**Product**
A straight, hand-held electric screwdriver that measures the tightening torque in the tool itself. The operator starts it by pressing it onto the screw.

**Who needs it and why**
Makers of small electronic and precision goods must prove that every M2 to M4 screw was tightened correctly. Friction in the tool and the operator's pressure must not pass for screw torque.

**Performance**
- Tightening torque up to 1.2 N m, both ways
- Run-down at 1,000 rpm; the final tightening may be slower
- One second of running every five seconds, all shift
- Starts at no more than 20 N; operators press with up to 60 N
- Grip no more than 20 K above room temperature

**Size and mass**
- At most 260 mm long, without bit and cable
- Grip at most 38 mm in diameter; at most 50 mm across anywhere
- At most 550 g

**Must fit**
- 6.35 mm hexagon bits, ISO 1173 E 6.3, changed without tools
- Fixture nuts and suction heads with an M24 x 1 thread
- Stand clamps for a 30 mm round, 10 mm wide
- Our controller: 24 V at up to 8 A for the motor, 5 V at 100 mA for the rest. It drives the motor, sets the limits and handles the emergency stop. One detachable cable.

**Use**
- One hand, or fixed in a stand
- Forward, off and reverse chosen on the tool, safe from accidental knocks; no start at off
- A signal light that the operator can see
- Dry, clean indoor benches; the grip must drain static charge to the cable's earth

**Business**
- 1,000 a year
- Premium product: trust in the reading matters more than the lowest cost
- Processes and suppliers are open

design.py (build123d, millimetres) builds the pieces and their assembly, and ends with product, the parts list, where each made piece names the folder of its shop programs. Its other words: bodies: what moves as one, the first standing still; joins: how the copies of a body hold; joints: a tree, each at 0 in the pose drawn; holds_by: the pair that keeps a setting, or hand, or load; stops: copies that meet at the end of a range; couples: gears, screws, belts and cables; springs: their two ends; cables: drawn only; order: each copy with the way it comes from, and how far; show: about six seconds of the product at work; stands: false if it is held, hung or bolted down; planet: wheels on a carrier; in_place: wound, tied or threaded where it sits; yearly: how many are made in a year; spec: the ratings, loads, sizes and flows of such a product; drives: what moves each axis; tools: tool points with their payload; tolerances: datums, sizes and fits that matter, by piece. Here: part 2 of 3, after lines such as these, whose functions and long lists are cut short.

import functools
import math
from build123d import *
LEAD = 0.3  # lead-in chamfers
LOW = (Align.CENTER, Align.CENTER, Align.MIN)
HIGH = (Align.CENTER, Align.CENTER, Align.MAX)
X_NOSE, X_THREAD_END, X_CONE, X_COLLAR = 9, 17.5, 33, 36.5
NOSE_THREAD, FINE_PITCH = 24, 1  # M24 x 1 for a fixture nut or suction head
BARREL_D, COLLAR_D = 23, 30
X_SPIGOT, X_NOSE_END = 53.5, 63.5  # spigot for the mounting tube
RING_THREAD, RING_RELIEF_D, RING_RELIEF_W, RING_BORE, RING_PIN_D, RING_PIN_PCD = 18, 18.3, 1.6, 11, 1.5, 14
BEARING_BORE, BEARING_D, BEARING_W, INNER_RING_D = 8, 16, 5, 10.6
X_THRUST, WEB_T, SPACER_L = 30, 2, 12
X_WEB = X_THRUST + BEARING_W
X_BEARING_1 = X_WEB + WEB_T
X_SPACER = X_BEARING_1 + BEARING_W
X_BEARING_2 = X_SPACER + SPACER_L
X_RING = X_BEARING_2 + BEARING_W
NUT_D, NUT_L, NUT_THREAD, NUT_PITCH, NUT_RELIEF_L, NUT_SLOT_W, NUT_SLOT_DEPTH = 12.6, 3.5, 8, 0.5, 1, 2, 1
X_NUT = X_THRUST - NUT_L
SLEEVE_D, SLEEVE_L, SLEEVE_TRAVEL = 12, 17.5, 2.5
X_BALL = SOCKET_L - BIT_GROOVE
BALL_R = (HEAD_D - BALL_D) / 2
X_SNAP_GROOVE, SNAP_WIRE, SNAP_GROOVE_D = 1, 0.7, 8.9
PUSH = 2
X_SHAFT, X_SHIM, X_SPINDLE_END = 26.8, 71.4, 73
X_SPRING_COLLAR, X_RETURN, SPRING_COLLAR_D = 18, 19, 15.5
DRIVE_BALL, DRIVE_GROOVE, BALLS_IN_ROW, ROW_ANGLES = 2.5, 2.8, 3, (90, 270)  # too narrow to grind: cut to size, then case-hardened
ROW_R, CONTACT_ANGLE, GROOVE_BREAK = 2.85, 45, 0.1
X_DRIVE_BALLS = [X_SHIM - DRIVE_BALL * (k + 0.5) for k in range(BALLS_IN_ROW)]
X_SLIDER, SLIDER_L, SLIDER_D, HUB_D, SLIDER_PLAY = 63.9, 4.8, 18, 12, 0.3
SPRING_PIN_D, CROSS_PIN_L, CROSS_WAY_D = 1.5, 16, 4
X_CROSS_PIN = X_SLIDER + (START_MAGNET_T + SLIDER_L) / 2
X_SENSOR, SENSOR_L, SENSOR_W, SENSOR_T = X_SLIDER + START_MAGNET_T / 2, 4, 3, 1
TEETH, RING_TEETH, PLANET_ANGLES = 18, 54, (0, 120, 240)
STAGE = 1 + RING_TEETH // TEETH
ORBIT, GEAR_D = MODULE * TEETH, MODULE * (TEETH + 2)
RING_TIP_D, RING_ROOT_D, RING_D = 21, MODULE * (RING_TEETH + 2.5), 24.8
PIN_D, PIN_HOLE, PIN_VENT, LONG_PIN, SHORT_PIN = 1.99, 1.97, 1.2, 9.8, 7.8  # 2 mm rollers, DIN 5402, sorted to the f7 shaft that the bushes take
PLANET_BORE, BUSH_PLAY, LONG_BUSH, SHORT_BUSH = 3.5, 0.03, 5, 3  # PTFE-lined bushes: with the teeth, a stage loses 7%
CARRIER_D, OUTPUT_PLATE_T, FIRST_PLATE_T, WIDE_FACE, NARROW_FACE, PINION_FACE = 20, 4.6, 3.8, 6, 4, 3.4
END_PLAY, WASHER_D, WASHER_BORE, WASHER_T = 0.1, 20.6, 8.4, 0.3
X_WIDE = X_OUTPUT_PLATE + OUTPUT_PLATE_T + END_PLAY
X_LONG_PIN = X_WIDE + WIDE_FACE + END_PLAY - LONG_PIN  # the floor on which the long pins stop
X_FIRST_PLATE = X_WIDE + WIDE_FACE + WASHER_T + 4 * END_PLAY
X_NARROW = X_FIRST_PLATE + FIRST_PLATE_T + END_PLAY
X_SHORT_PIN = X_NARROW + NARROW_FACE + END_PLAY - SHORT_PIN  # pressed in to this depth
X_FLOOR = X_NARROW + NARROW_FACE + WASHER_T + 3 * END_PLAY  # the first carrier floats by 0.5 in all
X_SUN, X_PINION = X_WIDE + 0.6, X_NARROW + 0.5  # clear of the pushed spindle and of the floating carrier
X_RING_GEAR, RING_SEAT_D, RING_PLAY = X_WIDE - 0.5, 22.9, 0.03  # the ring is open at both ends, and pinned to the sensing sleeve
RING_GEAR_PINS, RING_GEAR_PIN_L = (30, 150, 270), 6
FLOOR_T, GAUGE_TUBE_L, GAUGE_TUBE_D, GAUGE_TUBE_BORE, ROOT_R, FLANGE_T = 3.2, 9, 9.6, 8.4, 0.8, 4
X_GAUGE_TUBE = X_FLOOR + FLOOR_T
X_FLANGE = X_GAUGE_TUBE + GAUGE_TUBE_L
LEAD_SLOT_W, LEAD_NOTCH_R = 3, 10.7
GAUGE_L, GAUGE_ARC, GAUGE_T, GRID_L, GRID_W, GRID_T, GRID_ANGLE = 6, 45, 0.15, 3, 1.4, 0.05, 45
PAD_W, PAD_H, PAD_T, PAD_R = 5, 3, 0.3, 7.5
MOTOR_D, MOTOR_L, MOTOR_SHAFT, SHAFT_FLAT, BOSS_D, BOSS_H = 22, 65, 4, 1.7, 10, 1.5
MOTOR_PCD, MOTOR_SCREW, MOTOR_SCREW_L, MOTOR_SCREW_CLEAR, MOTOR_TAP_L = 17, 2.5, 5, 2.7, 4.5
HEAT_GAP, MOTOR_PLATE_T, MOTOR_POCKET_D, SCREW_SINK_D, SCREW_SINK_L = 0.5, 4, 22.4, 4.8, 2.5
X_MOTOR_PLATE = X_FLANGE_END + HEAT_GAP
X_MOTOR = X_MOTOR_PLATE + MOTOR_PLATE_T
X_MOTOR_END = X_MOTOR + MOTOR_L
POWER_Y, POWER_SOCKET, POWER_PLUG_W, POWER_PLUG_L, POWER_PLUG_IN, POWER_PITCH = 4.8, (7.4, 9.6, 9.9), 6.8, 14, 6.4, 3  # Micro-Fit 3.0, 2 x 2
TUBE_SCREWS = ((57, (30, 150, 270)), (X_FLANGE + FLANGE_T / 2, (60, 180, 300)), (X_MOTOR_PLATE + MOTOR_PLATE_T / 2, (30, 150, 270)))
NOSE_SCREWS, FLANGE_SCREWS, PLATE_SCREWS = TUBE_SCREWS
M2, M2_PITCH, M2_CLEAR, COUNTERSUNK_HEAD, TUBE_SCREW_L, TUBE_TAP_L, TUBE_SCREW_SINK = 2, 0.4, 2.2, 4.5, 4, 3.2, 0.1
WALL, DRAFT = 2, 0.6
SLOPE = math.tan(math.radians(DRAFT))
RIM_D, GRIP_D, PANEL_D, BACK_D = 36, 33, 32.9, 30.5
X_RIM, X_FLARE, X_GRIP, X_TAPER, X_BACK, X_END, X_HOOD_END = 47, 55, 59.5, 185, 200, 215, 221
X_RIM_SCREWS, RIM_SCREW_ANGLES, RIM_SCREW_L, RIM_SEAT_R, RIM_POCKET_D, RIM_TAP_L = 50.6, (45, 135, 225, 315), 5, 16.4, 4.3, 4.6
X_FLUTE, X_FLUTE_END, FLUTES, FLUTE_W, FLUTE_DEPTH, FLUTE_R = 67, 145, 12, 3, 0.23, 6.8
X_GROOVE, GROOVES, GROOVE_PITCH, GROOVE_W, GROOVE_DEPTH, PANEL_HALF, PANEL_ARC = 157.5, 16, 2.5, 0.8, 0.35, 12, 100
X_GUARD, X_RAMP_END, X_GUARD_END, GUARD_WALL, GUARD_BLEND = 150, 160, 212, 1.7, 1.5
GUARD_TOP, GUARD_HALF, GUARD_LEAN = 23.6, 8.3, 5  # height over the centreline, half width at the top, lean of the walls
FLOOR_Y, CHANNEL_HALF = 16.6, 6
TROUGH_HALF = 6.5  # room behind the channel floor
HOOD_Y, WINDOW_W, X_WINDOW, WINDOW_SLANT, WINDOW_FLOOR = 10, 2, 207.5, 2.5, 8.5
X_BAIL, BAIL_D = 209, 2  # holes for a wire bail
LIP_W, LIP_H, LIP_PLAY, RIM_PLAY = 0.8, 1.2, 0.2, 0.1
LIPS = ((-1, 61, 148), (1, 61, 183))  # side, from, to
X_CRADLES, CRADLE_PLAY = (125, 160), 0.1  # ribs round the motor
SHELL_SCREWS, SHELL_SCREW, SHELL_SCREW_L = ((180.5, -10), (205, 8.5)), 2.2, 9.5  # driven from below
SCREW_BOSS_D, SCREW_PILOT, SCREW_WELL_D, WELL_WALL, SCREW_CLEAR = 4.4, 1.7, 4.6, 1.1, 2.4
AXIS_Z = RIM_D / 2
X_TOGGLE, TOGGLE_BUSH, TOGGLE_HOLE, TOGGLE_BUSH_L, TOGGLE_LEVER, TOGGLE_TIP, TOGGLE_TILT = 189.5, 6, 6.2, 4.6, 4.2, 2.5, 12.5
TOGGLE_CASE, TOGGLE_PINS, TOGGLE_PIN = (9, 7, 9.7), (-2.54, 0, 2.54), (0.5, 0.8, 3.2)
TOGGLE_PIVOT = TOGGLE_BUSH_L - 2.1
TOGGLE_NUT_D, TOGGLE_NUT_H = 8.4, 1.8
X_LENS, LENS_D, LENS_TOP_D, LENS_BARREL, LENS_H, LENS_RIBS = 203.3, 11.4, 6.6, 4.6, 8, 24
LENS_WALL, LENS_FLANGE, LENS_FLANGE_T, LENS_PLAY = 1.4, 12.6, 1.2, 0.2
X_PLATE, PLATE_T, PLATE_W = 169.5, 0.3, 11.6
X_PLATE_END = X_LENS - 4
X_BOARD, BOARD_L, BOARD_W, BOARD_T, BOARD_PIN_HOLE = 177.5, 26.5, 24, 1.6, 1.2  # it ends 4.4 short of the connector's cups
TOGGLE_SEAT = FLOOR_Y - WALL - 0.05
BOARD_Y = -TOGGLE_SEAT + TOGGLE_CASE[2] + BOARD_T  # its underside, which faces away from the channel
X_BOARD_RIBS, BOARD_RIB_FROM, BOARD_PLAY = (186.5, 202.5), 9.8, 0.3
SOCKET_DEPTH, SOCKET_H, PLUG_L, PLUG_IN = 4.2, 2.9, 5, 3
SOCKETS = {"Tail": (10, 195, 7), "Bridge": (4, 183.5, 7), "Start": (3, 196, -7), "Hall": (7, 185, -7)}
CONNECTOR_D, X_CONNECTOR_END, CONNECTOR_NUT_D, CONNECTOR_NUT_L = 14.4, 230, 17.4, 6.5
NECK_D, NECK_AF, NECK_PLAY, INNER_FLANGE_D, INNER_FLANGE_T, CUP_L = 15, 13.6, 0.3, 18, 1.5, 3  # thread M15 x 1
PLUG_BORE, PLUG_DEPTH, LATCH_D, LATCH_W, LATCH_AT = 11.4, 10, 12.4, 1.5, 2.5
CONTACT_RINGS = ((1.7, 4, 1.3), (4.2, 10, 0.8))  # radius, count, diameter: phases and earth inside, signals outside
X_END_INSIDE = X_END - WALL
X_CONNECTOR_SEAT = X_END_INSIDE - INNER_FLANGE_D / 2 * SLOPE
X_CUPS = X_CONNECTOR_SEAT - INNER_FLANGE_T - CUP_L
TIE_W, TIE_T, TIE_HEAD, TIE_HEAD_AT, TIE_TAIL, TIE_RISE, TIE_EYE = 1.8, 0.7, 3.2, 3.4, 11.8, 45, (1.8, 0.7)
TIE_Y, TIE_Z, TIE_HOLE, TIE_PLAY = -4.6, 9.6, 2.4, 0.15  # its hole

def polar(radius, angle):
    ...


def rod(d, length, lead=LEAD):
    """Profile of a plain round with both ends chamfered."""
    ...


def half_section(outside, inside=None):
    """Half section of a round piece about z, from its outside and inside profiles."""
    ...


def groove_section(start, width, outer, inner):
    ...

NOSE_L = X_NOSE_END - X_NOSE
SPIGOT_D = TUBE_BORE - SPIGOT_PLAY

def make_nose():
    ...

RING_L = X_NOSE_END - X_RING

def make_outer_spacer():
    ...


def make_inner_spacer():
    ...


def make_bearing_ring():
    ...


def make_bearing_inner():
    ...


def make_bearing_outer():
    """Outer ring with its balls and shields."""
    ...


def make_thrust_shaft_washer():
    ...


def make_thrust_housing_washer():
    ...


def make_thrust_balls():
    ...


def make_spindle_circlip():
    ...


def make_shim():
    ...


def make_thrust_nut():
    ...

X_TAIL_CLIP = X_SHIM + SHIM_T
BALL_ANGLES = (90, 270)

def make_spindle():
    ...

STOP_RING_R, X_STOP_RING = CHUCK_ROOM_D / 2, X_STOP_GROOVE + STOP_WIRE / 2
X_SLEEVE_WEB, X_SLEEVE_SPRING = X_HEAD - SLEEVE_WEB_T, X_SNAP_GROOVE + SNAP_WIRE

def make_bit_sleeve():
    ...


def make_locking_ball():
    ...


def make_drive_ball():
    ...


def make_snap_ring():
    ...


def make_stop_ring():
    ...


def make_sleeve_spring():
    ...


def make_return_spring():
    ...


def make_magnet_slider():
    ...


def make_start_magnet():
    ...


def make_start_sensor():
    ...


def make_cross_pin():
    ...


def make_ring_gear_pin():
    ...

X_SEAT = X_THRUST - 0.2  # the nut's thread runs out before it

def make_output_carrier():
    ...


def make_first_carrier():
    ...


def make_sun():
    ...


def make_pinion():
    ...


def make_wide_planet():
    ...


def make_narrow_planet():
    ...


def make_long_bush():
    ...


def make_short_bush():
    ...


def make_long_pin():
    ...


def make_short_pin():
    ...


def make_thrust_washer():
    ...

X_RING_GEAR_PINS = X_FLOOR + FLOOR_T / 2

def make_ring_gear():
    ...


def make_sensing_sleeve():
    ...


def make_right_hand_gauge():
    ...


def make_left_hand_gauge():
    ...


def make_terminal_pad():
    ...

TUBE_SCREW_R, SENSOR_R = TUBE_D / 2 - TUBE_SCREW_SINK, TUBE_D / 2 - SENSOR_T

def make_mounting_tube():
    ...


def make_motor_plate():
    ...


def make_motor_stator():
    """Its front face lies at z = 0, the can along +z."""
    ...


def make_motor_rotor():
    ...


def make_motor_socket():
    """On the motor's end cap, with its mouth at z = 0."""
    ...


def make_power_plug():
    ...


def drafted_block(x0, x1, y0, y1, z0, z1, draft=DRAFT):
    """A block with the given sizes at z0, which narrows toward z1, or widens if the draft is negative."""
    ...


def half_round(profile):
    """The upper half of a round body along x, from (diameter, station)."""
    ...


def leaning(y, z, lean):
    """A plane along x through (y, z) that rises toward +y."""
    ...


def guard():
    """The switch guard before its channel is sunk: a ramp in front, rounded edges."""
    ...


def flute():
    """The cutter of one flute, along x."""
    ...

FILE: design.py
@functools.cache
def shell_skin():
    """The outside of one half, as a solid."""
    rim, grip, back = RIM_D / 2, GRIP_D / 2, BACK_D / 2
    with BuildPart() as panel:  # keeps the grip's diameter where the flanks taper
        add(half_round([(PANEL_D, X_TAPER), (PANEL_D, X_BACK - 0.6), (BACK_D - 0.4, X_BACK + 0.6)]))
        add(drafted_block(X_TAPER - 5, X_END, -PANEL_HALF - 1, PANEL_HALF + 1, 0, rim, 5), mode=Mode.INTERSECT)
    with BuildPart() as hood:
        add(half_round([(BACK_D, X_END - 1), (BACK_D, X_HOOD_END - 0.6), (BACK_D - 1.2, X_HOOD_END)]))
        add(drafted_block(X_BACK, X_HOOD_END, -GRIP_D, -HOOD_Y, 0, rim), mode=Mode.INTERSECT)
    with BuildPart() as skin:
        with BuildSketch() as outline:
            Polygon((X_RIM, 0), (X_RIM, rim), (X_FLARE, rim), (X_GRIP, grip), (X_GUARD - 3, grip), (X_TAPER, PANEL_D / 2),
                    (X_BACK, back), (X_END, back), (X_END, 0), align=None)
            corner = lambda x: outline.vertices().filter_by(lambda v: abs(v.X - x) < 0.01 and v.Y > 1)
            for x, radius in ((X_RIM, 0.8), (X_FLARE, 4), (X_GRIP, 8), (X_TAPER, 4), (X_BACK, 10), (X_END, 0.8)):
                fillet(corner(x), radius)
        revolve(axis=Axis.X, revolution_arc=180)
        add(drafted_block(X_RIM + 0.02, X_END - 0.02, -RIM_D, RIM_D, 0, RIM_D), mode=Mode.INTERSECT)  # draft on both ends
        add(guard())
        fillet([e for e in skin.edges(Select.NEW) if e.center().Z > 0.1], GUARD_BLEND)
        add([panel.part, hood.part])
        with Locations(*[Rot(360 * (k + 0.5) / FLUTES, 0, 0) * Pos(0, grip + FLUTE_R - FLUTE_DEPTH, 0) for k in range(FLUTES // 2)]):
            add(flute(), mode=Mode.SUBTRACT)
        with BuildSketch(Plane.XY.rotated((90 - PANEL_ARC / 2, 0, 0))):
            with Locations(*[(X_GROOVE + k * GROOVE_PITCH, PANEL_D / 2 - GROOVE_DEPTH) for k in range(GROOVES)]):
                Polygon((0, 0), (GROOVE_W, 2 * GROOVE_DEPTH), (-GROOVE_W, 2 * GROOVE_DEPTH), align=None)
        revolve(axis=Axis.X, revolution_arc=PANEL_ARC, mode=Mode.SUBTRACT)
    return skin.part


def post(x, y, z, d, length, draft=DRAFT):
    """A round boss or pin with diameter d at z, which narrows upward, or widens if the draft is negative."""
    with BuildPart() as cone:
        with Locations((x, y, z)):
            Cone(d / 2, d / 2 - length * math.tan(math.radians(draft)), length, align=LOW)
    return cone.part


@functools.cache
def shell_room():
    """What both halves leave hollow: the inside, the channel and the openings on the seam, less their ribs."""
    inner, back, top = GRIP_D - 2 * WALL, BACK_D - 2 * WALL, RIM_D / 2
    with BuildPart() as channel:
        add(drafted_block(X_GUARD - 2, X_GUARD_END - GUARD_WALL, -GUARD_TOP - 2, -FLOOR_Y, 0, GUARD_HALF))
        split(bisect_by=leaning(-FLOOR_Y, CHANNEL_HALF, -GUARD_LEAN), keep=Keep.BOTTOM)
    with BuildPart() as under_panel:  # keeps the wall even
        add(half_round([(inner, X_TAPER), (inner - 0.2, X_BACK - WALL), (back - 0.4, X_BACK)]))
        add(drafted_block(X_TAPER - 5, X_END, 1 - PANEL_HALF, PANEL_HALF - 1, 0, top, 5), mode=Mode.INTERSECT)
    with BuildPart() as under_hood:
        add(half_round([(back, X_END - 1), (back, X_HOOD_END + 1)]))
        add(drafted_block(X_END, X_HOOD_END + 2, -GRIP_D, 1 - HOOD_Y, 0, top), mode=Mode.INTERSECT)
    with BuildPart() as neck:  # two flats keep the connector from turning
        add(half_round([(NECK_D + NECK_PLAY, X_END_INSIDE - 1), (NECK_D + NECK_PLAY, X_END + 1)]))
        add(drafted_block(X_BACK, X_HOOD_END, -(NECK_AF + NECK_PLAY) / 2, (NECK_AF + NECK_PLAY) / 2, 0, top), mode=Mode.INTERSECT)
    with BuildPart() as cradles:
        with BuildSketch():
            with Locations(*[(x, MOTOR_D / 2 + CRADLE_PLAY) for x in X_CRADLES]):
                Polygon((-0.5, 0), (0.5, 0), (0.9, 5), (-0.9, 5), align=None)
        revolve(axis=Axis.X, revolution_arc=180)
        add(drafted_block(X_MOTOR, X_MOTOR_END, -LEAD_SLOT_W, LEAD_SLOT_W, 0, inner / 2 - 1, 3), mode=Mode.SUBTRACT)  # way for the gauge lead
    with BuildPart() as board_ribs:
        for x in X_BOARD_RIBS:
            add(drafted_block(x - 0.55, x + 0.55, BOARD_Y - BOARD_T - 2, BOARD_Y + 2, BOARD_RIB_FROM, top, -1))
        add(drafted_block(X_BOARD, X_END, BOARD_Y - BOARD_T - BOARD_PLAY, BOARD_Y + BOARD_PLAY, 0, BOARD_W / 2 + BOARD_PLAY, 0.5), mode=Mode.SUBTRACT)
    lens_rib = WALL + LENS_FLANGE_T + 2 * LENS_PLAY - FLOOR_Y
    with BuildPart() as room:
        add(half_round([(COLLAR_D + RIM_PLAY, X_RIM - 1), (COLLAR_D + RIM_PLAY, X_FLARE), (inner, X_GRIP - 1), (inner, X_TAPER), (back, X_BACK), (back, X_END)]))
        add(drafted_block(0, X_END_INSIDE, -RIM_D, RIM_D, 0, RIM_D), mode=Mode.INTERSECT)
        add(drafted_block(X_GUARD + WALL, X_GUARD_END - GUARD_WALL, WALL - FLOOR_Y, 0, 0, TROUGH_HALF))
        add([channel.part, under_panel.part, under_hood.part, neck.part])
        with BuildSketch(Plane.XZ.offset(FLOOR_Y - WALL - 0.5)):
            with Locations((X_TOGGLE, 0)):
                Circle(TOGGLE_HOLE / 2)
            with Locations((X_LENS, 0)):
                Circle(LENS_D / 2 + LENS_PLAY)
        extrude(amount=WALL + 1)
        add([cradles.part, board_ribs.part], mode=Mode.SUBTRACT)
        add(drafted_block(X_LENS - 4, X_LENS + 4, lens_rib + 0.05, lens_rib + 1.15, 3.8, top, -DRAFT), mode=Mode.SUBTRACT)  # holds the lens's flange
    return room.part


def lip(side, start, end, play):
    """The tongue along one seam, inside the wall."""
    inner = GRIP_D / 2 - WALL
    return drafted_block(start - play, end + play, side * (inner - 0.5 * bool(play)), side * (inner + LIP_W + play), 0, LIP_H + play)


def bail_hole():
    return post(X_BAIL, 0, BACK_D / 2 - WALL - 1, BAIL_D - 0.1, WALL + 2, -1)


def tie_rib(x, y, foot):
    """Ties a screw boss to the side wall."""
    return drafted_block(x - 0.5, x + 0.5, y, math.copysign(GRIP_D / 2 - 1, y), foot, RIM_D / 2, -DRAFT)


@functools.cache
def upper_outside():
    """The upper half's outside with the openings that are moulded from outside."""
    with BuildPart() as outside:
        add(shell_skin())
        add(bail_hole(), mode=Mode.SUBTRACT)
        with BuildSketch(Plane.XY.offset(WINDOW_FLOOR)):
            Polygon((X_WINDOW + WINDOW_SLANT, -HOOD_Y - 0.2), (X_HOOD_END + 1, -HOOD_Y - 0.2), (X_HOOD_END + 1, WINDOW_W - HOOD_Y), (X_WINDOW, WINDOW_W - HOOD_Y), align=None)
        extrude(amount=RIM_D / 2 - WINDOW_FLOOR, taper=-DRAFT, mode=Mode.SUBTRACT)  # window beside the hood
    return outside.part


@functools.cache
def lower_outside():
    """The same for the lower half, dome up as it lies in the mould."""
    with BuildPart() as outside:
        add(shell_skin())
        add(bail_hole(), mode=Mode.SUBTRACT)
        for x, y in SHELL_SCREWS:
            add([post(x, y, WALL, SCREW_WELL_D, RIM_D / 2, -DRAFT), post(x, y, 0, SCREW_CLEAR, WALL, -1)], mode=Mode.SUBTRACT)
    return outside.part


@functools.cache
def upper_moulding():
    with BuildPart() as room:
        add(shell_room())
        for x, y in SHELL_SCREWS:
            add([post(x, y, 0, SCREW_BOSS_D, RIM_D / 2, -DRAFT), tie_rib(x, y, 2)], mode=Mode.SUBTRACT)
            add(post(x, y, 0, SCREW_PILOT + 0.1, SHELL_SCREW_L + 1, 0.5))
    with BuildPart() as shell:
        add(upper_outside())
        add(room.part, mode=Mode.SUBTRACT)
        for seam in LIPS:
            add(lip(*seam, 0).mirror(Plane.XY))
    return shell.part


@functools.cache
def lower_moulding():
    """Dome up, as it lies in the mould."""
    with BuildPart() as room:
        add(shell_room())
        for x, y in SHELL_SCREWS:
            add([post(x, y, 0, SCREW_WELL_D + 2 * WELL_WALL, RIM_D / 2, -DRAFT), tie_rib(x, y, 2)], mode=Mode.SUBTRACT)
        add([lip(*seam, LIP_PLAY) for seam in LIPS])
    with BuildPart() as shell:
        add(lower_outside())
        add(room.part, mode=Mode.SUBTRACT)
    return shell.part


def rim_holes(angles):
    with BuildPart() as holes:
        with Locations(*[Pos(X_RIM_SCREWS, 0, 0) * Rot(a - 90, 0, 0) * Pos(0, 0, RIM_SEAT_R) for a in angles]):
            Cylinder(RIM_POCKET_D / 2, WALL, align=LOW)
            Cylinder(M2_CLEAR / 2, WALL, align=HIGH)
    return holes.part


def make_upper_shell():
    with BuildPart() as shell:
        add(upper_moulding())
        add(rim_holes(RIM_SCREW_ANGLES[:2]), mode=Mode.SUBTRACT)
        with Locations(Location((X_END - WALL / 2, TIE_Y, TIE_Z), (0, 90, 0))):
            Cylinder(TIE_HOLE / 2, WALL + 0.5, mode=Mode.SUBTRACT)
    return shell.part


def make_lower_shell():
    with BuildPart() as shell:
        add(lower_moulding().mirror(Plane.XY))
        add(rim_holes(RIM_SCREW_ANGLES[2:]), mode=Mode.SUBTRACT)
    return shell.part


LENS_FOOT = WALL + LENS_PLAY  # from its flange to the channel floor


def lens_dome(inset, foot):
    """The lens's outside, or with an inset its hollow; z = 0 is the face of the flange."""
    barrel, top = LENS_FOOT + LENS_BARREL - inset / 2, LENS_FOOT + LENS_H - inset
    with BuildPart() as dome:
        with BuildSketch(Plane.XZ) as section:
            Polygon((0, foot), (LENS_D / 2 - inset, foot), (LENS_D / 2 - inset - 0.3, barrel), (LENS_TOP_D / 2 - inset / 2, top), (0, top), align=None)
            fillet(section.vertices().filter_by(lambda v: v.X > 1 and v.Y > LENS_FOOT), 2.2 - inset)
        revolve()
    return dome.part


@functools.cache
def lens_outside():
    slope = math.degrees(math.atan2((LENS_D - LENS_TOP_D) / 2 - 0.3, LENS_H - LENS_BARREL))
    middle = ((LENS_D + LENS_TOP_D) / 4 - 0.15, 0, LENS_FOOT + (LENS_BARREL + LENS_H) / 2)
    with BuildPart() as lens:
        with BuildSketch():
            RectangleRounded(LENS_FLANGE, LENS_FLANGE, 2)
        extrude(amount=-LENS_FLANGE_T)
        add(lens_dome(0, 0))
        with Locations(*[Rot(0, 0, 360 * (k + 0.5) / LENS_RIBS) * Location(middle, (0, -slope, 0)) * Location((0.15, 0, 0), (0, 0, 45)) for k in range(LENS_RIBS)]):
            Box(0.6, 0.6, LENS_H, mode=Mode.SUBTRACT)  # prisms round the shoulder spread the light
    return lens.part


def make_lens():
    with BuildPart() as lens:
        add(lens_outside())
        add(lens_dome(LENS_WALL, -LENS_FLANGE_T), mode=Mode.SUBTRACT)
    return lens.part


def switch_plate_outline():
    """The legend plate in the channel, about the toggle's axis; its end clears the lens."""
    with BuildSketch() as outline:
        with Locations(((X_PLATE + X_PLATE_END) / 2 - X_TOGGLE, 0)):
            RectangleRounded(X_PLATE_END - X_PLATE, PLATE_W, 0.5)
        with Locations((X_LENS - X_TOGGLE, 0)):
            Circle(LENS_D / 2 + 2 * LENS_PLAY, mode=Mode.SUBTRACT)
        Circle(TOGGLE_HOLE / 2, mode=Mode.SUBTRACT)
    return outline.sketch


def make_switch_plate():
    with BuildPart() as plate:
        extrude(switch_plate_outline(), amount=PLATE_T)
    return plate.part


def make_tie():
    """About the place where its strap leaves the end wall and turns upward; the loop lies toward -x and -y."""
    front, side = -WALL - TIE_W / 2 - 2 * TIE_PLAY - TIE_T, WINDOW_W - HOOD_Y - TIE_Y - TIE_PLAY - TIE_T
    rising, bend = Plane.XY.rotated((0, -TIE_RISE, 0)), 0.4
    with BuildPart() as tie:
        for plane, end in ((Plane.XY, front), (rising, TIE_HEAD_AT + TIE_T / 2)):
            with BuildSketch(plane):
                for inset, mode in ((0, Mode.ADD), (TIE_T, Mode.SUBTRACT)):
                    with Locations((0, (side + TIE_T / 2) / 2)):
                        RectangleRounded(2 * (abs(end) - inset), TIE_T / 2 - side - 2 * inset, bend + TIE_T - inset, mode=mode)
                split(bisect_by=Plane.YZ, keep=Keep.TOP if end > 0 else Keep.BOTTOM)
            extrude(amount=TIE_W / 2, both=True)
        with Locations(*[Location((0, y, 0), (90, 0, 0)) for y in (0, side + TIE_T / 2)]):
            Cylinder(TIE_W / 2, TIE_T)
        with BuildSketch(Plane.XZ.rotated((0, -TIE_RISE, 0))):
            with Locations(((TIE_HEAD_AT + TIE_TAIL) / 2, 0)):
                SlotOverall(TIE_TAIL - TIE_HEAD_AT, TIE_W)
            with Locations((TIE_TAIL - TIE_W, 0)):
                SlotOverall(*TIE_EYE, mode=Mode.SUBTRACT)
        extrude(amount=TIE_T / 2, both=True)  # tail
        with BuildSketch(Plane.XZ.rotated((0, -TIE_RISE, 0))):
            with Locations((TIE_HEAD_AT, 0)):
                RectangleRounded(TIE_HEAD, TIE_HEAD, 0.6)
        extrude(amount=TIE_HEAD / 2, both=True)  # head
    return tie.part


# ---------------------------------------------------------------- electrics
def make_board():
    """About the toggle's axis."""
    with BuildPart() as board:
        with BuildSketch():
            with Locations((X_BOARD + BOARD_L / 2 - X_TOGGLE, 0)):
                Rectangle(BOARD_L, BOARD_W)
            with Locations(*[(x, 0) for x in TOGGLE_PINS]):
                Circle(BOARD_PIN_HOLE / 2, mode=Mode.SUBTRACT)
        extrude(amount=BOARD_T)
    return board.part


def make_toggle_bush():
    """The switch seats behind the floor at z = 0."""
    with BuildPart() as bush:
        Box(*TOGGLE_CASE[:2], 0.6, align=HIGH)  # steel cover of the case
        Cylinder(TOGGLE_BUSH / 2, TOGGLE_BUSH_L, align=LOW)
        chamfer(bush.edges().group_by(Axis.Z)[-1], LEAD)
        with Locations((0, 0, TOGGLE_PIVOT)):
            Sphere(2.2, mode=Mode.SUBTRACT)
            Cylinder(2.1, TOGGLE_BUSH_L, align=LOW, mode=Mode.SUBTRACT)
    return bush.part


def make_toggle_case():
    length, width, depth = TOGGLE_CASE
    with BuildPart() as case:
        with Locations((0, 0, -0.6)):
            Box(length - 0.4, width - 0.4, depth - 0.6, align=HIGH)
        chamfer(case.edges().group_by(Axis.Z)[0], 0.5)
        with Locations(*[(x, 0, -depth) for x in TOGGLE_PINS]):
            Box(*TOGGLE_PIN, align=HIGH)  # terminals
    return case.part


def make_toggle_lever():
    reach = TOGGLE_BUSH_L - TOGGLE_PIVOT + TOGGLE_LEVER - TOGGLE_TIP / 2
    with BuildPart() as lever:
        Sphere(2.16)  # turns in the bush
        Cone(1, TOGGLE_TIP / 2 - 0.02, reach, align=LOW)
        with Locations((0, 0, reach)):
            Sphere(TOGGLE_TIP / 2)
    return lever.part


def make_toggle_nut():
    with BuildPart() as nut:
        revolve(half_section(rod(TOGGLE_NUT_D, TOGGLE_NUT_H), [(TOGGLE_BUSH, 0), (TOGGLE_BUSH, TOGGLE_NUT_H)]))
        with Locations((0, 0, TOGGLE_NUT_H)):
            Box(TOGGLE_NUT_D, 0.8, 0.6, align=HIGH, mode=Mode.SUBTRACT)  # for a forked driver
    return nut.part


def plug_section(contacts, play):
    """Section of a 1 mm pitch plug; the two ribs under its middle are its key."""
    with BuildSketch() as section:
        with Locations((0, SOCKET_H / 2)):
            Rectangle(contacts + 0.6 + play, 1.9 + play)
            with Locations((0, -0.45)):
                Rectangle(contacts + 1.3 + play, 0.5 + play)
    return section.sketch


def socket(contacts):
    """It stands on y = 0, with its mouth at z = 0 toward +z."""
    with BuildPart() as housing:
        Box(contacts + 2, SOCKET_H, SOCKET_DEPTH, align=(Align.CENTER, Align.MIN, Align.MAX))
        extrude(plug_section(contacts, 0), amount=-PLUG_IN, mode=Mode.SUBTRACT)
    return housing.part


def plug(contacts):
    with BuildPart() as housing:
        extrude(plug_section(contacts, 0.02), amount=-PLUG_IN)
        with Locations((0, SOCKET_H / 2, 0)):
            Box(contacts + 2, SOCKET_H - 0.4, PLUG_L - PLUG_IN, align=LOW)
    return housing.part


def make_tail_socket():
    return socket(SOCKETS["Tail"][0])


def make_tail_plug():
    return plug(SOCKETS["Tail"][0])


def make_bridge_socket():
    return socket(SOCKETS["Bridge"][0])


def make_bridge_plug():
    return plug(SOCKETS["Bridge"][0])


def make_start_socket():
    return socket(SOCKETS["Start"][0])


def make_start_plug():
    return plug(SOCKETS["Start"][0])


def make_hall_socket():
    return socket(SOCKETS["Hall"][0])


def make_hall_plug():
    return plug(SOCKETS["Hall"][0])


CONNECTOR_L = X_CONNECTOR_END - X_END


def contact_circles():
    with BuildSketch() as circles:
        for radius, count, d in CONTACT_RINGS:
            with PolarLocations(radius, count, 180 / count):
                Circle(d / 2)
    return circles.sketch


def make_connector_body():
    """z = 0 is the outside of the end wall, which its neck holds."""
    inside = X_CONNECTOR_SEAT - X_END
    outside = [(INNER_FLANGE_D, inside - INNER_FLANGE_T), (INNER_FLANGE_D, inside), (NECK_D, inside), (NECK_D, CONNECTOR_NUT_L),
               (CONNECTOR_D, CONNECTOR_NUT_L + LEAD), (CONNECTOR_D, CONNECTOR_L - 0.6), (CONNECTOR_D - 1.2, CONNECTOR_L)]
    with BuildPart() as body:
        revolve(half_section(outside))
        with BuildSketch(Plane.XY.offset(inside)):
            Circle(INNER_FLANGE_D / 2)
            Rectangle(NECK_AF, INNER_FLANGE_D + 1, mode=Mode.SUBTRACT)
        extrude(amount=LEAD - inside, mode=Mode.SUBTRACT)  # flats
        revolve(groove_section(CONNECTOR_L - LATCH_AT - LATCH_W, LATCH_W, LATCH_D, PLUG_BORE - 2), mode=Mode.SUBTRACT)
        with BuildSketch(Plane.XY.offset(CONNECTOR_L)):
            Circle(PLUG_BORE / 2)
            with Locations((0, PLUG_BORE / 2)):
                Rectangle(1.5, 1.4, mode=Mode.SUBTRACT)  # key
        extrude(amount=-PLUG_DEPTH, mode=Mode.SUBTRACT)
        extrude(contact_circles(), amount=CONNECTOR_L, both=True, mode=Mode.SUBTRACT)
    return body.part


def make_connector_nut():
    with BuildPart() as nut:
        revolve(half_section([(CONNECTOR_NUT_D, 0), (CONNECTOR_NUT_D, CONNECTOR_NUT_L - 0.8), (CONNECTOR_NUT_D - 1.6, CONNECTOR_NUT_L)],
                             [(NECK_D, 0), (NECK_D, CONNECTOR_NUT_L)]))
        with Locations((0, 0, CONNECTOR_NUT_L)):
            Box(2 * CONNECTOR_NUT_D, 2, 1.5, align=HIGH, mode=Mode.SUBTRACT)  # for a tube spanner
    return nut.part


def make_connector_contacts():
    with BuildPart() as contacts:
        extrude(Plane.XY.offset(X_CUPS - X_END) * contact_circles(), amount=X_CONNECTOR_END - 4 - X_CUPS)
    return contacts.part


# ---------------------------------------------------------------- screws: the head bears on z = 0, or is flush with it if countersunk
def pan_screw(d, length, head_d, head_h, point):
    """With a cross recess."""
    tip = [(0.2 * d, -length), (d, 0.8 * d - length)] if point else [(0.76 * d, -length), (d, 0.12 * d - length)]
    with BuildPart() as screw:
        with BuildSketch(Plane.XZ) as section:
            Polygon((0, -length), *[(a / 2, z) for a, z in tip], (d / 2, 0), (head_d / 2, 0), (head_d / 2, head_h), (0, head_h), align=None)
            fillet(section.vertices().group_by(Axis.Y)[-1].sort_by(Axis.X)[-1], 0.58 * head_h)
        revolve()
        for turn in (0, 90):
            with BuildSketch(Plane.XZ.rotated((0, 0, turn))):
                Polygon((-0.27 * head_d, head_h), (-0.08 * head_d, 0.3 * head_h), (0.08 * head_d, 0.3 * head_h), (0.27 * head_d, head_h), align=None)
            extrude(amount=0.06 * head_d, both=True, mode=Mode.SUBTRACT)
    return screw.part


def socket_screw(profile, key):
    top = profile[-1][1]
    with BuildPart() as screw:
        revolve(half_section(profile))
        with BuildSketch(Plane.XY.offset(top)):
            RegularPolygon(key / 2, 6, major_radius=False)
        extrude(amount=-0.6 * key, mode=Mode.SUBTRACT)
    return screw.part


def make_rim_screw():
    return pan_screw(M2, RIM_SCREW_L, 4, 1.6, False)


def make_shell_screw():
    return pan_screw(SHELL_SCREW, SHELL_SCREW_L, 4.2, 1.8, True)


def make_tube_screw():
    return socket_screw([(M2 - 0.4, -TUBE_SCREW_L), (M2, 0.2 - TUBE_SCREW_L), (M2, (M2 - COUNTERSUNK_HEAD) / 2), (COUNTERSUNK_HEAD, 0)], 1.3)


def make_motor_screw():
    return socket_screw([(1.9, -MOTOR_SCREW_L), (MOTOR_SCREW, LEAD - MOTOR_SCREW_L), (MOTOR_SCREW, 0), (4.5, 0), (4.5, 2.3), (4.1, 2.5)], 2)


# ---------------------------------------------------------------- places in the product
def at(x, y=0, z=0):
    """A point by its station and its offsets from the centreline."""
    return [x, y, AXIS_Z + z]


def along(x, radius=0, angle=0, turn=0):
    """A round piece with its front face at station x."""
    return Plane(at(x, *polar(radius, angle)), x_dir=(0, *polar(1, turn)), z_dir=(1, 0, 0)).location


def facing_tip(x, radius=0, angle=0):
    return along(x, radius, angle) * Rot(180, 0, 0)


def outward(x, radius, angle):
    return Plane(at(x, *polar(radius, angle)), x_dir=(1, 0, 0), z_dir=(0, *polar(1, angle))).location


def in_channel(x, height):
    """A piece that faces out of the channel, at a height over the centreline."""
    return Plane(at(x, -height), x_dir=(1, 0, 0), z_dir=(0, -1, 0)).location

def on_board(name):
    _, x, z = SOCKETS[name]
    return Plane(at(x, BOARD_Y + SOCKET_DEPTH, z + SOCKET_H / 2), x_dir=(1, 0, 0), z_dir=(0, 1, 0)).location


SHELL = Location(at(0))
TOGGLE = in_channel(X_TOGGLE, TOGGLE_SEAT)
X_POWER = X_MOTOR_END + POWER_SOCKET[2]
PLATE_SEAT = FLOOR_Y + PLATE_W / 2 * SLOPE
# Right-hand and left-hand grids take turns round the tube, and neighbours are neighbouring arms of the bridge:
# torque stretches one pair and shortens the other, while bending, thrust and warmth cancel. Lacquer keeps grease off them.
GAUGE_ANGLES = (45, 135, 225, 315)
X_GAUGE = X_GAUGE_TUBE + (GAUGE_TUBE_L - GAUGE_L) / 2
MESH_TURN = 180 / TEETH

if __name__ == "__main__":
    bearing_inner, bearing_outer, washer = make_bearing_inner(), make_bearing_outer(), make_thrust_washer()
    locking_ball, drive_ball, ring_gear_pin = make_locking_ball(), make_drive_ball(), make_ring_gear_pin()
    wide_planet, narrow_planet, long_pin, short_pin = make_wide_planet(), make_narrow_planet(), make_long_pin(), make_short_pin()
    long_bush, short_bush, right_hand_gauge, left_hand_gauge = make_long_bush(), make_short_bush(), make_right_hand_gauge(), make_left_hand_gauge()
    rim_screw, tube_screw, motor_screw, shell_screw = make_rim_screw(), make_tube_screw(), make_motor_screw(), make_shell_screw()
    assembly = Compound(children=[
        SHELL * make_lower_shell(),  # Lower shell-1
        SHELL * make_upper_shell(),  # Upper shell-1
        along(X_NOSE) * make_nose(),  # Nose-1
        along(X_STOP_RING) * make_stop_ring(),  # Stop ring-1
        *[along(x) * bearing_outer for x in (X_BEARING_1, X_BEARING_2)],  # Bearing outer ring
        *[along(x) * bearing_inner for x in (X_BEARING_1, X_BEARING_2)],  # Bearing inner ring
        along(X_SPACER) * make_outer_spacer(),  # Outer spacer-1
        along(X_SPACER) * make_inner_spacer(),  # Inner spacer-1
        along(X_RING) * make_bearing_ring(),  # Bearing ring-1
        facing_tip(X_WEB) * make_thrust_housing_washer(),  # Thrust bearing housing washer-1
        along(X_THRUST + BEARING_W / 2) * make_thrust_balls(),  # Thrust bearing balls-1
        along(X_THRUST) * make_thrust_shaft_washer(),  # Thrust bearing shaft washer-1
        along(X_NUT) * make_thrust_nut(),  # Thrust nut-1
        along(X_SHAFT) * make_output_carrier(),  # Output carrier-1
        along(0) * make_spindle(),  # Spindle-1
        along(0) * make_bit_sleeve(),  # Bit sleeve-1
        *[along(X_BALL, BALL_R, a) * locking_ball for a in BALL_ANGLES],  # Locking ball
        along(X_SNAP_GROOVE + SNAP_WIRE / 2) * make_snap_ring(),  # Snap ring-1
        along(X_SLEEVE_SPRING) * make_sleeve_spring(),  # Sleeve spring-1
        along(X_RETURN) * make_return_spring(),  # Return spring-1
        along(X_SHIM) * make_shim(),  # Shim-1
        along(X_TAIL_CLIP) * make_spindle_circlip(),  # Spindle circlip-1
        *[along(x, ROW_R, a) * drive_ball for x in X_DRIVE_BALLS[::-1] for a in ROW_ANGLES],  # Drive ball
        along(X_SLIDER) * make_magnet_slider(),  # Magnet slider-1
        along(X_SLIDER) * make_start_magnet(),  # Start magnet-1
        outward(X_CROSS_PIN, CROSS_PIN_L / 2, 0) * make_cross_pin(),  # Cross pin-1
        outward(X_SENSOR, SENSOR_R, 90) * make_start_sensor(),  # Start sensor-1
        *[along(X_LONG_PIN, ORBIT, a) * long_pin for a in PLANET_ANGLES],  # Long pin
        *[along(X_WIDE, ORBIT, a, MESH_TURN) * wide_planet for a in PLANET_ANGLES],  # Wide planet
        *[along(X_WIDE + (WIDE_FACE - LONG_BUSH) / 2, ORBIT, a) * long_bush for a in PLANET_ANGLES],  # Long bush
        *[along(x - WASHER_T) * washer for x in (X_FIRST_PLATE, X_FLOOR)],  # Thrust washer
        along(X_SUN) * make_sun(),  # Sun-1
        along(X_FIRST_PLATE) * make_first_carrier(),  # First carrier-1
        *[along(X_SHORT_PIN, ORBIT, a) * short_pin for a in PLANET_ANGLES],  # Short pin
        *[along(X_NARROW, ORBIT, a, MESH_TURN) * narrow_planet for a in PLANET_ANGLES],  # Narrow planet
        *[along(X_NARROW + (NARROW_FACE - SHORT_BUSH) / 2, ORBIT, a) * short_bush for a in PLANET_ANGLES],  # Short bush
        along(X_PINION) * make_pinion(),  # Pinion-1
        along(X_RING_GEAR) * make_ring_gear(),  # Ring gear-1
        *[outward(X_RING_GEAR_PINS, RING_D / 2 - 0.05, a) * ring_gear_pin for a in RING_GEAR_PINS],  # Ring gear pin
        along(X_FLOOR) * make_sensing_sleeve(),  # Sensing sleeve-1
        *[along(X_GAUGE, turn=a) * right_hand_gauge for a in GAUGE_ANGLES[::2]],  # Right-hand gauge
        *[along(X_GAUGE, turn=a) * left_hand_gauge for a in GAUGE_ANGLES[1::2]],  # Left-hand gauge
        along(X_FLANGE, PAD_R, 90) * make_terminal_pad(),  # Terminal pad-1
        along(X_MOTOR) * make_motor_stator(),  # Motor stator-1
        along(X_MOTOR) * make_motor_rotor(),  # Motor rotor-1
        along(X_POWER, POWER_Y) * make_motor_socket(),  # Motor socket-1
        along(X_POWER, POWER_Y) * make_power_plug(),  # Power plug-1
        along(X_MOTOR_PLATE) * make_motor_plate(),  # Motor plate-1
        *[facing_tip(X_MOTOR_PLATE + SCREW_SINK_L, MOTOR_PCD / 2, a) * motor_screw for a in (0, 180)],  # Motor screw
        along(X_SPIGOT) * make_mounting_tube(),  # Mounting tube-1
        *[outward(x, TUBE_SCREW_R, a) * tube_screw for x, angles in TUBE_SCREWS for a in angles],  # Tube screw
        *[outward(X_RIM_SCREWS, RIM_SEAT_R, a) * rim_screw for a in RIM_SCREW_ANGLES],  # Rim screw
        *[Location(at(x, y, -WALL), (180, 0, 0)) * shell_screw for x, y in SHELL_SCREWS],  # Shell screw
        in_channel(X_TOGGLE, -BOARD_Y) * make_board(),  # Board-1
        TOGGLE * make_toggle_bush(),  # Toggle bush-1
        TOGGLE * make_toggle_case(),  # Toggle case-1
        TOGGLE * Location((0, 0, TOGGLE_PIVOT), (0, -TOGGLE_TILT, 0)) * make_toggle_lever(),  # Toggle lever-1
        in_channel(X_TOGGLE, PLATE_SEAT) * make_switch_plate(),  # Switch plate-1
        in_channel(X_TOGGLE, PLATE_SEAT + PLATE_T) * Rot(0, 0, 45) * make_toggle_nut(),  # Toggle nut-1
        in_channel(X_LENS, FLOOR_Y - LENS_FOOT) * make_lens(),  # Lens-1
        on_board("Tail") * make_tail_socket(),  # Tail socket-1
        on_board("Tail") * make_tail_plug(),  # Tail plug-1
        on_board("Bridge") * make_bridge_socket(),  # Bridge socket-1
        on_board("Bridge") * make_bridge_plug(),  # Bridge plug-1
        on_board("Start") * make_start_socket(),  # Start socket-1
        on_board("Start") * make_start_plug(),  # Start plug-1
        on_board("Hall") * make_hall_socket(),  # Hall socket-1
        on_board("Hall") * make_hall_plug(),  # Hall plug-1
        along(X_END) * make_connector_body(),  # Connector body-1
        along(X_END) * make_connector_contacts(),  # Connector contacts-1
        along(X_END) * make_connector_nut(),  # Connector nut-1
        Location(at(X_END + TIE_W / 2, TIE_Y, TIE_Z)) * make_tie(),  # Tie-1
    ])

AXIAL, BACKWARD, FORWARD, UP, DOWN, FRONT, REAR = [1, 0, 0], [1, 0, 0], [-1, 0, 0], [0, 0, 1], [0, 0, -1], [0, -1, 0], [0, 1, 0]
MOTOR = ("brushless DC motor 22 x 65, 24 V, 16000 rpm, 4 poles, Hall sensors, thermal switch 90 C, 45 mN m, 108 mN m at 8 A, shaft 4 mm, "
         "socket for phases and frame earth")
PLANET_PIN = "hardened pin: needle roller DIN 5402 2 x {}, steel, flat ends, sorted 0.008 to 0.010 under size"
THRUST = "thrust ball bearing F8-16M, 8 x 16 x 5"
TOGGLE_SWITCH = "subminiature toggle switch M6, short lever, on-off-on, SPDT, gold contacts 0.1 A 30 V, PCB pins"
CONNECTOR = "round keyed push-pull panel connector M15, latching, 14 contacts (4 x 10 A, 10 x 2 A), 60 V, solder cups"
GAUGE = "foil strain gauge 350 ohm, grid at {:+} degrees, gauge factor 2.06, compensated for aluminium"


def copies(name, count, first=1):
    return [f"{name}-{k}" for k in range(first, first + count)]


def made(name, material, finish, **more):
    return {name: {"folder": name.lower().replace(" ", "_"), "material": material, "finish": finish, **more}}


def bought(name, sold_as, material, finish, grams, **more):
    return {name: {"bought": sold_as, "material": material, "finish": finish, "grams": grams, **more}}


def thread(male, d, pitch, start, end):
    return {"male": male, "d": d, "pitch": pitch, "from": list(start), "to": list(end)}


def radial_threads(z, angles, radius, depth):
    return [thread(False, M2, M2_PITCH, (*polar(radius, a), z), (*polar(radius - depth, a), z)) for a in angles]


def groove_bands(floor_r, z):
    """Size and place of the ball grooves, which set the contact angle."""
    return [{"at": [*polar(floor_r, a), z], "d": DRIVE_GROOVE, "size": [-0.01, 0.02], "position": 0.04} for a in ROW_ANGLES]


def put(names, way, travel, **more):
    return {"put": [names] if isinstance(names, str) else names, "from": way, "travel": travel, **more}


def radially(names, angles, travel):
    return [put(name, [0, *polar(1, a)], travel) for name, a in zip(names, angles)]


def hinge(name, on, moves, point):
    return {"name": name, "type": "hinge", "on": on, "moves": moves, "at": point, "axis": AXIAL}


def lead(d, finish, *points):
    return {"d": d, "finish": finish, "through": [["frame", point, way] for point, way in points]}


def cup(ring, k):
    radius, count, _ = CONTACT_RINGS[ring]
    return at(X_CUPS, *polar(radius, 360 * (k + 0.5) / count))


def plug_end(name, way=None):
    """Where the lead leaves a plug, or with a way one of its wires."""
    contacts, x, z = SOCKETS[name]
    return at(x if way is None else x + way - (contacts - 1) / 2, BOARD_Y + SOCKET_DEPTH + PLUG_L - PLUG_IN, z)


def power_wire(k, colour):
    y, z = polar(POWER_PITCH / math.sqrt(2), 90 * k + 45)
    return lead(1.2, colour, (at(X_POWER + POWER_PLUG_L - POWER_PLUG_IN, POWER_Y + y, z), AXIAL), (cup(0, k), AXIAL))


def signal_wire(way, k):
    """From the tail plug in a bow to cup k; the wires to the lower cups pass either side of the power wires."""
    x, y, z = plug_end("Tail", way)
    cup_y, cup_z = polar(CONTACT_RINGS[1][0], 36 * k + 18)
    down = at(x + 2.5, y + 3.5, 5.5), [0.8, 0, -0.6]
    return lead(0.6, "blue plastic", ([x, y, z], REAR), down, (at(X_CUPS - 1.5, cup_y, cup_z), AXIAL), (cup(1, k), AXIAL))


def gauge_wire(angle, way, side):
    """From a gauge's tab round the tube to its way on the pad."""
    angle = (angle + 90) % 360 - 90
    half, turn = (angle + 90) / 2, 90 if angle < 90 else -90
    return lead(0.2, "copper", (at(X_GAUGE + GAUGE_L - 0.5, *polar(GAUGE_TUBE_D / 2 + GAUGE_T + 0.1, angle)), AXIAL),
                (at(PAD_FACE - 0.8, *polar(6.4 + 0.2 * side, half)), [0.1, *polar(1, half + turn)]), (at(PAD_FACE, way, PAD_R + 0.5 * (side > 0)), AXIAL))


PAD_WAYS = (2, 0.7, -0.7, -2)  # each joins two neighbouring gauges: the corners of the bridge, supply and signal in turn
PAD_FACE = X_FLANGE - PAD_T
LEAD_R, SENSOR_LEAD_R = MOTOR_D / 2 + 0.7, SENSOR_R + 0.35  # both leads run along the top of the motor
PLANETS = [(size, length, k) for size, length in (("Wide", "Long"), ("Narrow", "Short")) for k in (1, 2, 3)]
GAUGES = [f"{hand}-hand gauge-{k}" for k in (1, 2) for hand in ("Right", "Left")]
MOTOR_TORQUE, MOTOR_PEAK, MOTOR_RPM, EFFICIENCY = 0.045, 0.108, 16000, 0.85

product = {
    "name": "Torque-sensing inline electric screwdriver, 1.2 N m",
    "yearly": 1000,
    "pieces": {
        **made("Lower shell", "ABS", "chrome"),
        **made("Upper shell", "ABS", "chrome"),
        **made("Lens", "PC", "#6e0f1a plastic"),
        **made("Nose", "steel C45", "nickel", threads=[
            thread(True, NOSE_THREAD, FINE_PITCH, (0, 0, 0), (0, 0, X_THREAD_END - X_NOSE)),
            thread(False, RING_THREAD, FINE_PITCH, (0, 0, X_RING + RING_RELIEF_W - X_NOSE), (0, 0, NOSE_L)),
            *radial_threads(X_RIM_SCREWS - X_NOSE, RIM_SCREW_ANGLES, COLLAR_D / 2, RIM_TAP_L),
            *radial_threads(NOSE_SCREWS[0] - X_NOSE, NOSE_SCREWS[1], SPIGOT_D / 2, TUBE_TAP_L)]),
        **made("Bearing ring", "free-cutting steel 11SMnPb30", "blackened steel", threads=[thread(True, RING_THREAD, FINE_PITCH, (0, 0, 1.7), (0, 0, RING_L))]),
        **made("Outer spacer", "free-cutting steel 11SMnPb30", "steel"),
        **made("Inner spacer", "free-cutting steel 11SMnPb30", "steel"),
        **made("Output carrier", "case-hardening steel 16MnCr5", "steel", threads=[thread(True, NUT_THREAD, NUT_PITCH, (0, 0, 0), (0, 0, X_SEAT - X_SHAFT - NUT_PITCH))]),
        **made("Thrust nut", "alloy steel 42CrMo4", "steel", threads=[thread(False, NUT_THREAD, NUT_PITCH, (0, 0, 0), (0, 0, NUT_L - NUT_RELIEF_L))]),
        **made("Spindle", "case-hardening steel 16MnCr5", "steel"),
        **made("Bit sleeve", "stainless steel 420", "stainless steel"),
        **made("Sleeve spring", "spring steel", "steel"),
        **made("Return spring", "spring steel", "steel"),
        **made("Magnet slider", "aluminium 6061-T6", "aluminium"),
        **made("Sun", "case-hardening steel 16MnCr5", "steel"),
        **made("Pinion", "case-hardening steel 16MnCr5", "steel"),
        **made("Wide planet", "case-hardening steel 16MnCr5", "steel"),
        **made("Narrow planet", "case-hardening steel 16MnCr5", "steel"),
        **made("First carrier", "alloy steel 42CrMo4", "steel"),
        **made("Thrust washer", "spring steel", "steel"),
        **made("Ring gear", "alloy steel 42CrMo4", "steel"),
        **made("Sensing sleeve", "aluminium 7075-T6", "aluminium"),
        **made("Motor plate", "aluminium 6061-T6", "aluminium"),
        **made("Mounting tube", "aluminium 6061-T6", "aluminium"),
        **made("Switch plate", "aluminium 5052-H32", "aluminium"),
        **made("Board", "FR4", "green plastic"),
        "Bearing outer ring": {"bought": "BEARING 688"},
        "Bearing inner ring": {"bought": "BEARING 688"},
        "Locking ball": {"bought": "BALL 3"},
        "Drive ball": {"bought": "BALL 2.5"},
        "Rim screw": {"bought": "ISO7045 M2x5"},
        "Tube screw": {"bought": "ISO10642 M2x4"},
        "Motor screw": {"bought": "ISO4762 M2.5x5"},
        "Shell screw": {"bought": "TAPPING 2.2x9.5"},
        **bought("Thrust bearing housing washer", THRUST, "bearing steel 100Cr6", "ground steel", 1.7),
        **bought("Thrust bearing balls", THRUST, "bearing steel 100Cr6", "bright steel", 0.9),
        **bought("Thrust bearing shaft washer", THRUST, "bearing steel 100Cr6", "ground steel", 1.7),
        **bought("Spindle circlip", "shaft circlip DIN 471 4 x 0.4, groove 3.8 x 0.5", "spring steel", "blackened spring steel", 0.04, flexible=True),
        **bought("Snap ring", "round wire snap ring, on a shaft 9.5, wire 0.7", "spring steel", "steel", 0.08, flexible=True),
        **bought("Stop ring", "round wire snap ring, in a bore 17, wire 1.2", "spring steel", "steel", 0.44, flexible=True),
        **bought("Shim", "shim ring 4 x 8 x 0.5, steel, DIN 988", "steel", "steel", 0.15),
        **bought("Long pin", PLANET_PIN.format(LONG_PIN), "hardened steel, 60 HRC", "ground steel", 0.24),
        **bought("Short pin", PLANET_PIN.format(SHORT_PIN), "hardened steel, 60 HRC", "ground steel", 0.19),
        **bought("Long bush", "wrapped composite bush 2 x 3.5 x 5", "mild steel strip with sintered bronze and PTFE lining", "tin-plated steel", 0.24),
        **bought("Short bush", "wrapped composite bush 2 x 3.5 x 3", "mild steel strip with sintered bronze and PTFE lining", "tin-plated steel", 0.14),
        **bought("Cross pin", "slotted spring pin ISO 8752 1.5 x 16, heavy duty, 1.58 kN", "spring steel", "oiled spring steel", 0.13, flexible=True),
        **bought("Ring gear pin", "slotted spring pin ISO 8752 1.5 x 6, heavy duty, 1.58 kN", "spring steel", "oiled spring steel", 0.05, flexible=True),
        **bought("Start magnet", "ferrite ring magnet 22 x 15 x 2, magnetised along, north face marked with a white dot, faces and diameters ground to +-0.1", "ferrite", "dark grey paint", 2),
        **bought("Start sensor", "unipolar Hall switch 3 mT, closed by a south pole at its chamfered face, 5 V, open collector 25 mA, head 4 x 3 x 1, on a flat three-core lead", "epoxy", "black plastic", 0.03),
        **bought("Tie", "cable tie 1.8 x 60, nylon, with an eye in its tail", "pa66", "#b4b2a8 plastic", 0.1, flexible=True),
        **bought("Right-hand gauge", GAUGE.format(GRID_ANGLE), "polyimide", "#c8781e plastic", 0.01),
        **bought("Left-hand gauge", GAUGE.format(-GRID_ANGLE), "polyimide", "#c8781e plastic", 0.01),
        **bought("Terminal pad", "bondable solder terminal pad, 4 ways", "copper on polyimide", "copper", 0.01),
        **bought("Motor stator", MOTOR, "steel", "stainless steel", 108, threads=[
            thread(False, MOTOR_SCREW, 0.45, (side * MOTOR_PCD / 2, 0, 0), (side * MOTOR_PCD / 2, 0, MOTOR_TAP_L)) for side in (1, -1)]),
        **bought("Motor rotor", MOTOR, "steel", "steel", 27),
        **bought("Motor socket", MOTOR, "PA6", "black plastic", 0.8),
        **bought("Power plug", "Micro-Fit 3.0 crimp plug, 2 x 2 ways, keyed and latching, 8.5 A", "PBT", "black plastic", 0.7),
        **bought("Toggle bush", TOGGLE_SWITCH, "brass", "nickel plated", 1.2, threads=[thread(True, TOGGLE_BUSH, 0.75, (0, 0, 0.5), (0, 0, TOGGLE_BUSH_L))]),
        **bought("Toggle case", TOGGLE_SWITCH, "tinned brass terminals in a moulded case", "black plastic", 1.3),
        **bought("Toggle lever", TOGGLE_SWITCH, "brass", "chrome", 0.5),
        **bought("Toggle nut", "round slotted ring nut M6x0.75", "brass", "chrome", 0.4, threads=[thread(False, TOGGLE_BUSH, 0.75, (0, 0, 0), (0, 0, TOGGLE_NUT_H))]),
        **bought("Connector body", CONNECTOR, "PBT", "black plastic", 3.5, threads=[thread(True, NECK_D, FINE_PITCH, (0, 0, -1), (0, 0, CONNECTOR_NUT_L))]),
        **bought("Connector nut", "round slotted ring nut M15x1", "aluminium", "black anodised aluminium", 0.9,
                 threads=[thread(False, NECK_D, FINE_PITCH, (0, 0, 0), (0, 0, CONNECTOR_NUT_L))]),
        **bought("Connector contacts", CONNECTOR, "brass", "gold", 1.5),
        **{k: v for name, (contacts, *_) in SOCKETS.items() for k, v in {
            **bought(f"{name} socket", f"JST SH board socket, top entry, {contacts} ways, keyed, 1 A", "PA6", "ivory plastic", 0.1),
            **bought(f"{name} plug", f"JST SH crimp plug, {contacts} ways, keyed, 1 A", "PBT", "white plastic", 0.1)}.items()},
    },
    "bodies": {
        "frame": ["Lower shell-1"],
        "output carrier": ["Output carrier-1", *copies("Long pin", 3), *copies("Bearing inner ring", 2), "Inner spacer-1",
                           "Thrust bearing shaft washer-1", "Thrust bearing balls-1",  # the ball cage turns at half speed
                           "Thrust nut-1", "Return spring-1", *copies("Drive ball", 6)],  # the drive balls roll along by half the push
        # The locking balls move outward as a bit goes in
        "spindle": ["Spindle-1", *copies("Locking ball", 2), "Snap ring-1", "Sleeve spring-1", "Shim-1", "Spindle circlip-1",
                    "Cross pin-1", "Magnet slider-1", "Start magnet-1"],
        "bit sleeve": ["Bit sleeve-1"],
        "first carrier": ["First carrier-1", "Sun-1", *copies("Short pin", 3), "Thrust washer-1"],  # both thrust washers are free to turn
        "rotor": ["Motor rotor-1", "Pinion-1"],
        **{f"{size.lower()} planet {k}": [f"{size} planet-{k}", f"{length} bush-{k}"] for size, length, k in PLANETS},
        "toggle": ["Toggle lever-1"],
    },
    "joins": [
        # Screws in metal have a nylon locking patch, and the bearing ring is set with locking compound; only their threads are listed
        *[[ring, "Output carrier-1", "press"] for ring in [*copies("Bearing inner ring", 2), "Thrust bearing shaft washer-1"]],
        *[[pin, "Output carrier-1", "press"] for pin in copies("Long pin", 3)],
        *[[pin, "First carrier-1", "press"] for pin in copies("Short pin", 3)],
        ["Thrust nut-1", "Output carrier-1", "glue"],  # set to 0.03 of end play, and locked with compound
        ["Sun-1", "First carrier-1", "glue"],  # the hexagon drives it, retaining compound keeps it in
        ["Pinion-1", "Motor rotor-1", "glue"],  # the flat drives it, retaining compound keeps it on
        *[[f"{length} bush-{k}", f"{size} planet-{k}", "press"] for size, length, k in PLANETS],
        *[[pin, piece, "press"] for pin in copies("Ring gear pin", 3) for piece in ("Ring gear-1", "Sensing sleeve-1")],
        *[["Cross pin-1", piece, "press"] for piece in ("Spindle-1", "Magnet slider-1")],
        ["Start magnet-1", "Magnet slider-1", "glue"],  # epoxy; its north face, with the white dot, toward the tip
        ["Start sensor-1", "Mounting tube-1", "glue"],  # its chamfered face outward
        ["Stop ring-1", "Nose-1", "snap"],
        ["Spindle circlip-1", "Spindle-1", "snap"],
        ["Snap ring-1", "Spindle-1", "snap"],
        *[[foil, "Sensing sleeve-1", "glue"] for foil in [*GAUGES, "Terminal pad-1"]],
        ["Toggle case-1", "Board-1", "solder"],
        *[[f"{name} socket-1", "Board-1", "solder"] for name in SOCKETS],
        *[[f"{name} plug-1", f"{name} socket-1", "press"] for name in SOCKETS],  # a friction lock that pulls out by hand
        ["Power plug-1", "Motor socket-1", "snap"],
        ["Tie-1", "Upper shell-1", "tie"],
    ],
    "joints": [
        hinge("spindle", "frame", "output carrier", at(X_SPACER)),
        {"name": "push start", "type": "slide", "on": "output carrier", "moves": "spindle", "at": at(X_SPACER), "axis": AXIAL, "range": [0, PUSH]},
        # The sleeve is also free to turn
        {"name": "bit release", "type": "slide", "on": "spindle", "moves": "bit sleeve", "at": at(SLEEVE_L / 2), "axis": FORWARD, "range": [0, SLEEVE_TRAVEL]},
        hinge("first carrier", "frame", "first carrier", at(X_FIRST_PLATE)),  # it has no bearing and floats on its planets
        hinge("rotor", "frame", "rotor", at(X_MOTOR)),
        *[hinge(f"wide planet {k}", "output carrier", f"wide planet {k}", at(X_WIDE + WIDE_FACE / 2, *polar(ORBIT, a))) for k, a in enumerate(PLANET_ANGLES, 1)],
        *[hinge(f"narrow planet {k}", "first carrier", f"narrow planet {k}", at(X_NARROW + NARROW_FACE / 2, *polar(ORBIT, a))) for k, a in enumerate(PLANET_ANGLES, 1)],
        # Forward, off and reverse
        {"name": "direction", "type": "hinge", "on": "frame", "moves": "toggle", "at": at(X_TOGGLE, -TOGGLE_SEAT - TOGGLE_PIVOT), "axis": UP,
         "range": [0, 2 * TOGGLE_TILT], "holds_by": ["Toggle lever-1", "Toggle bush-1"]},  # the switch's own over-centre spring holds it
    ],
    "stops": [
        {"joint": "push start", "at": 0, "between": ["Shim-1", "Output carrier-1"]},
        {"joint": "push start", "at": PUSH, "between": ["Spindle-1", "Thrust nut-1"]},
        {"joint": "bit release", "at": 0, "between": ["Bit sleeve-1", "Spindle-1"]},
        {"joint": "bit release", "at": SLEEVE_TRAVEL, "between": ["Bit sleeve-1", "Stop ring-1"]},
    ],
    "couples": [
        *[{"follows": f"wide planet {k}", "drive": "spindle", "ratio": 1 - STAGE, "between": [f"Wide planet-{k}", "Ring gear-1"], "planet": True} for k in (1, 2, 3)],
        {"follows": "first carrier", "drive": "spindle", "ratio": STAGE, "between": ["Sun-1", "Wide planet-1"], "planet": True},
        *[{"follows": f"narrow planet {k}", "drive": "first carrier", "ratio": 1 - STAGE, "between": [f"Narrow planet-{k}", "Ring gear-1"], "planet": True} for k in (1, 2, 3)],
        {"follows": "rotor", "drive": "first carrier", "ratio": STAGE, "between": ["Pinion-1", "Narrow planet-1"], "planet": True},
    ],
    "springs": [
        {"copy": "Return spring-1", "from": ["spindle", at(X_RETURN)], "to": ["output carrier", at(X_THRUST)]},
        {"copy": "Sleeve spring-1", "from": ["spindle", at(X_SLEEVE_SPRING)], "to": ["bit sleeve", at(X_SLEEVE_WEB)]},
    ],
    # Duty: 1 s running and 4 s resting, which the controller keeps. The motor then loses 2 W on average, and the grip warms by 12 K.
    "drives": [{"joint": "spindle", "by": ["Motor stator-1", "Motor rotor-1"], "rated": round(MOTOR_TORQUE * STAGE**2 * EFFICIENCY, 2),
                "peak": round(MOTOR_PEAK * STAGE**2 * EFFICIENCY, 2), "speed": 6 * MOTOR_RPM / STAGE**2, "brake": False}],  # 1.2 N m is a short peak, at 6.5 A
    "tools": [{"on": "Spindle-1", "at": at(0), "payload_kg": 0.02}],
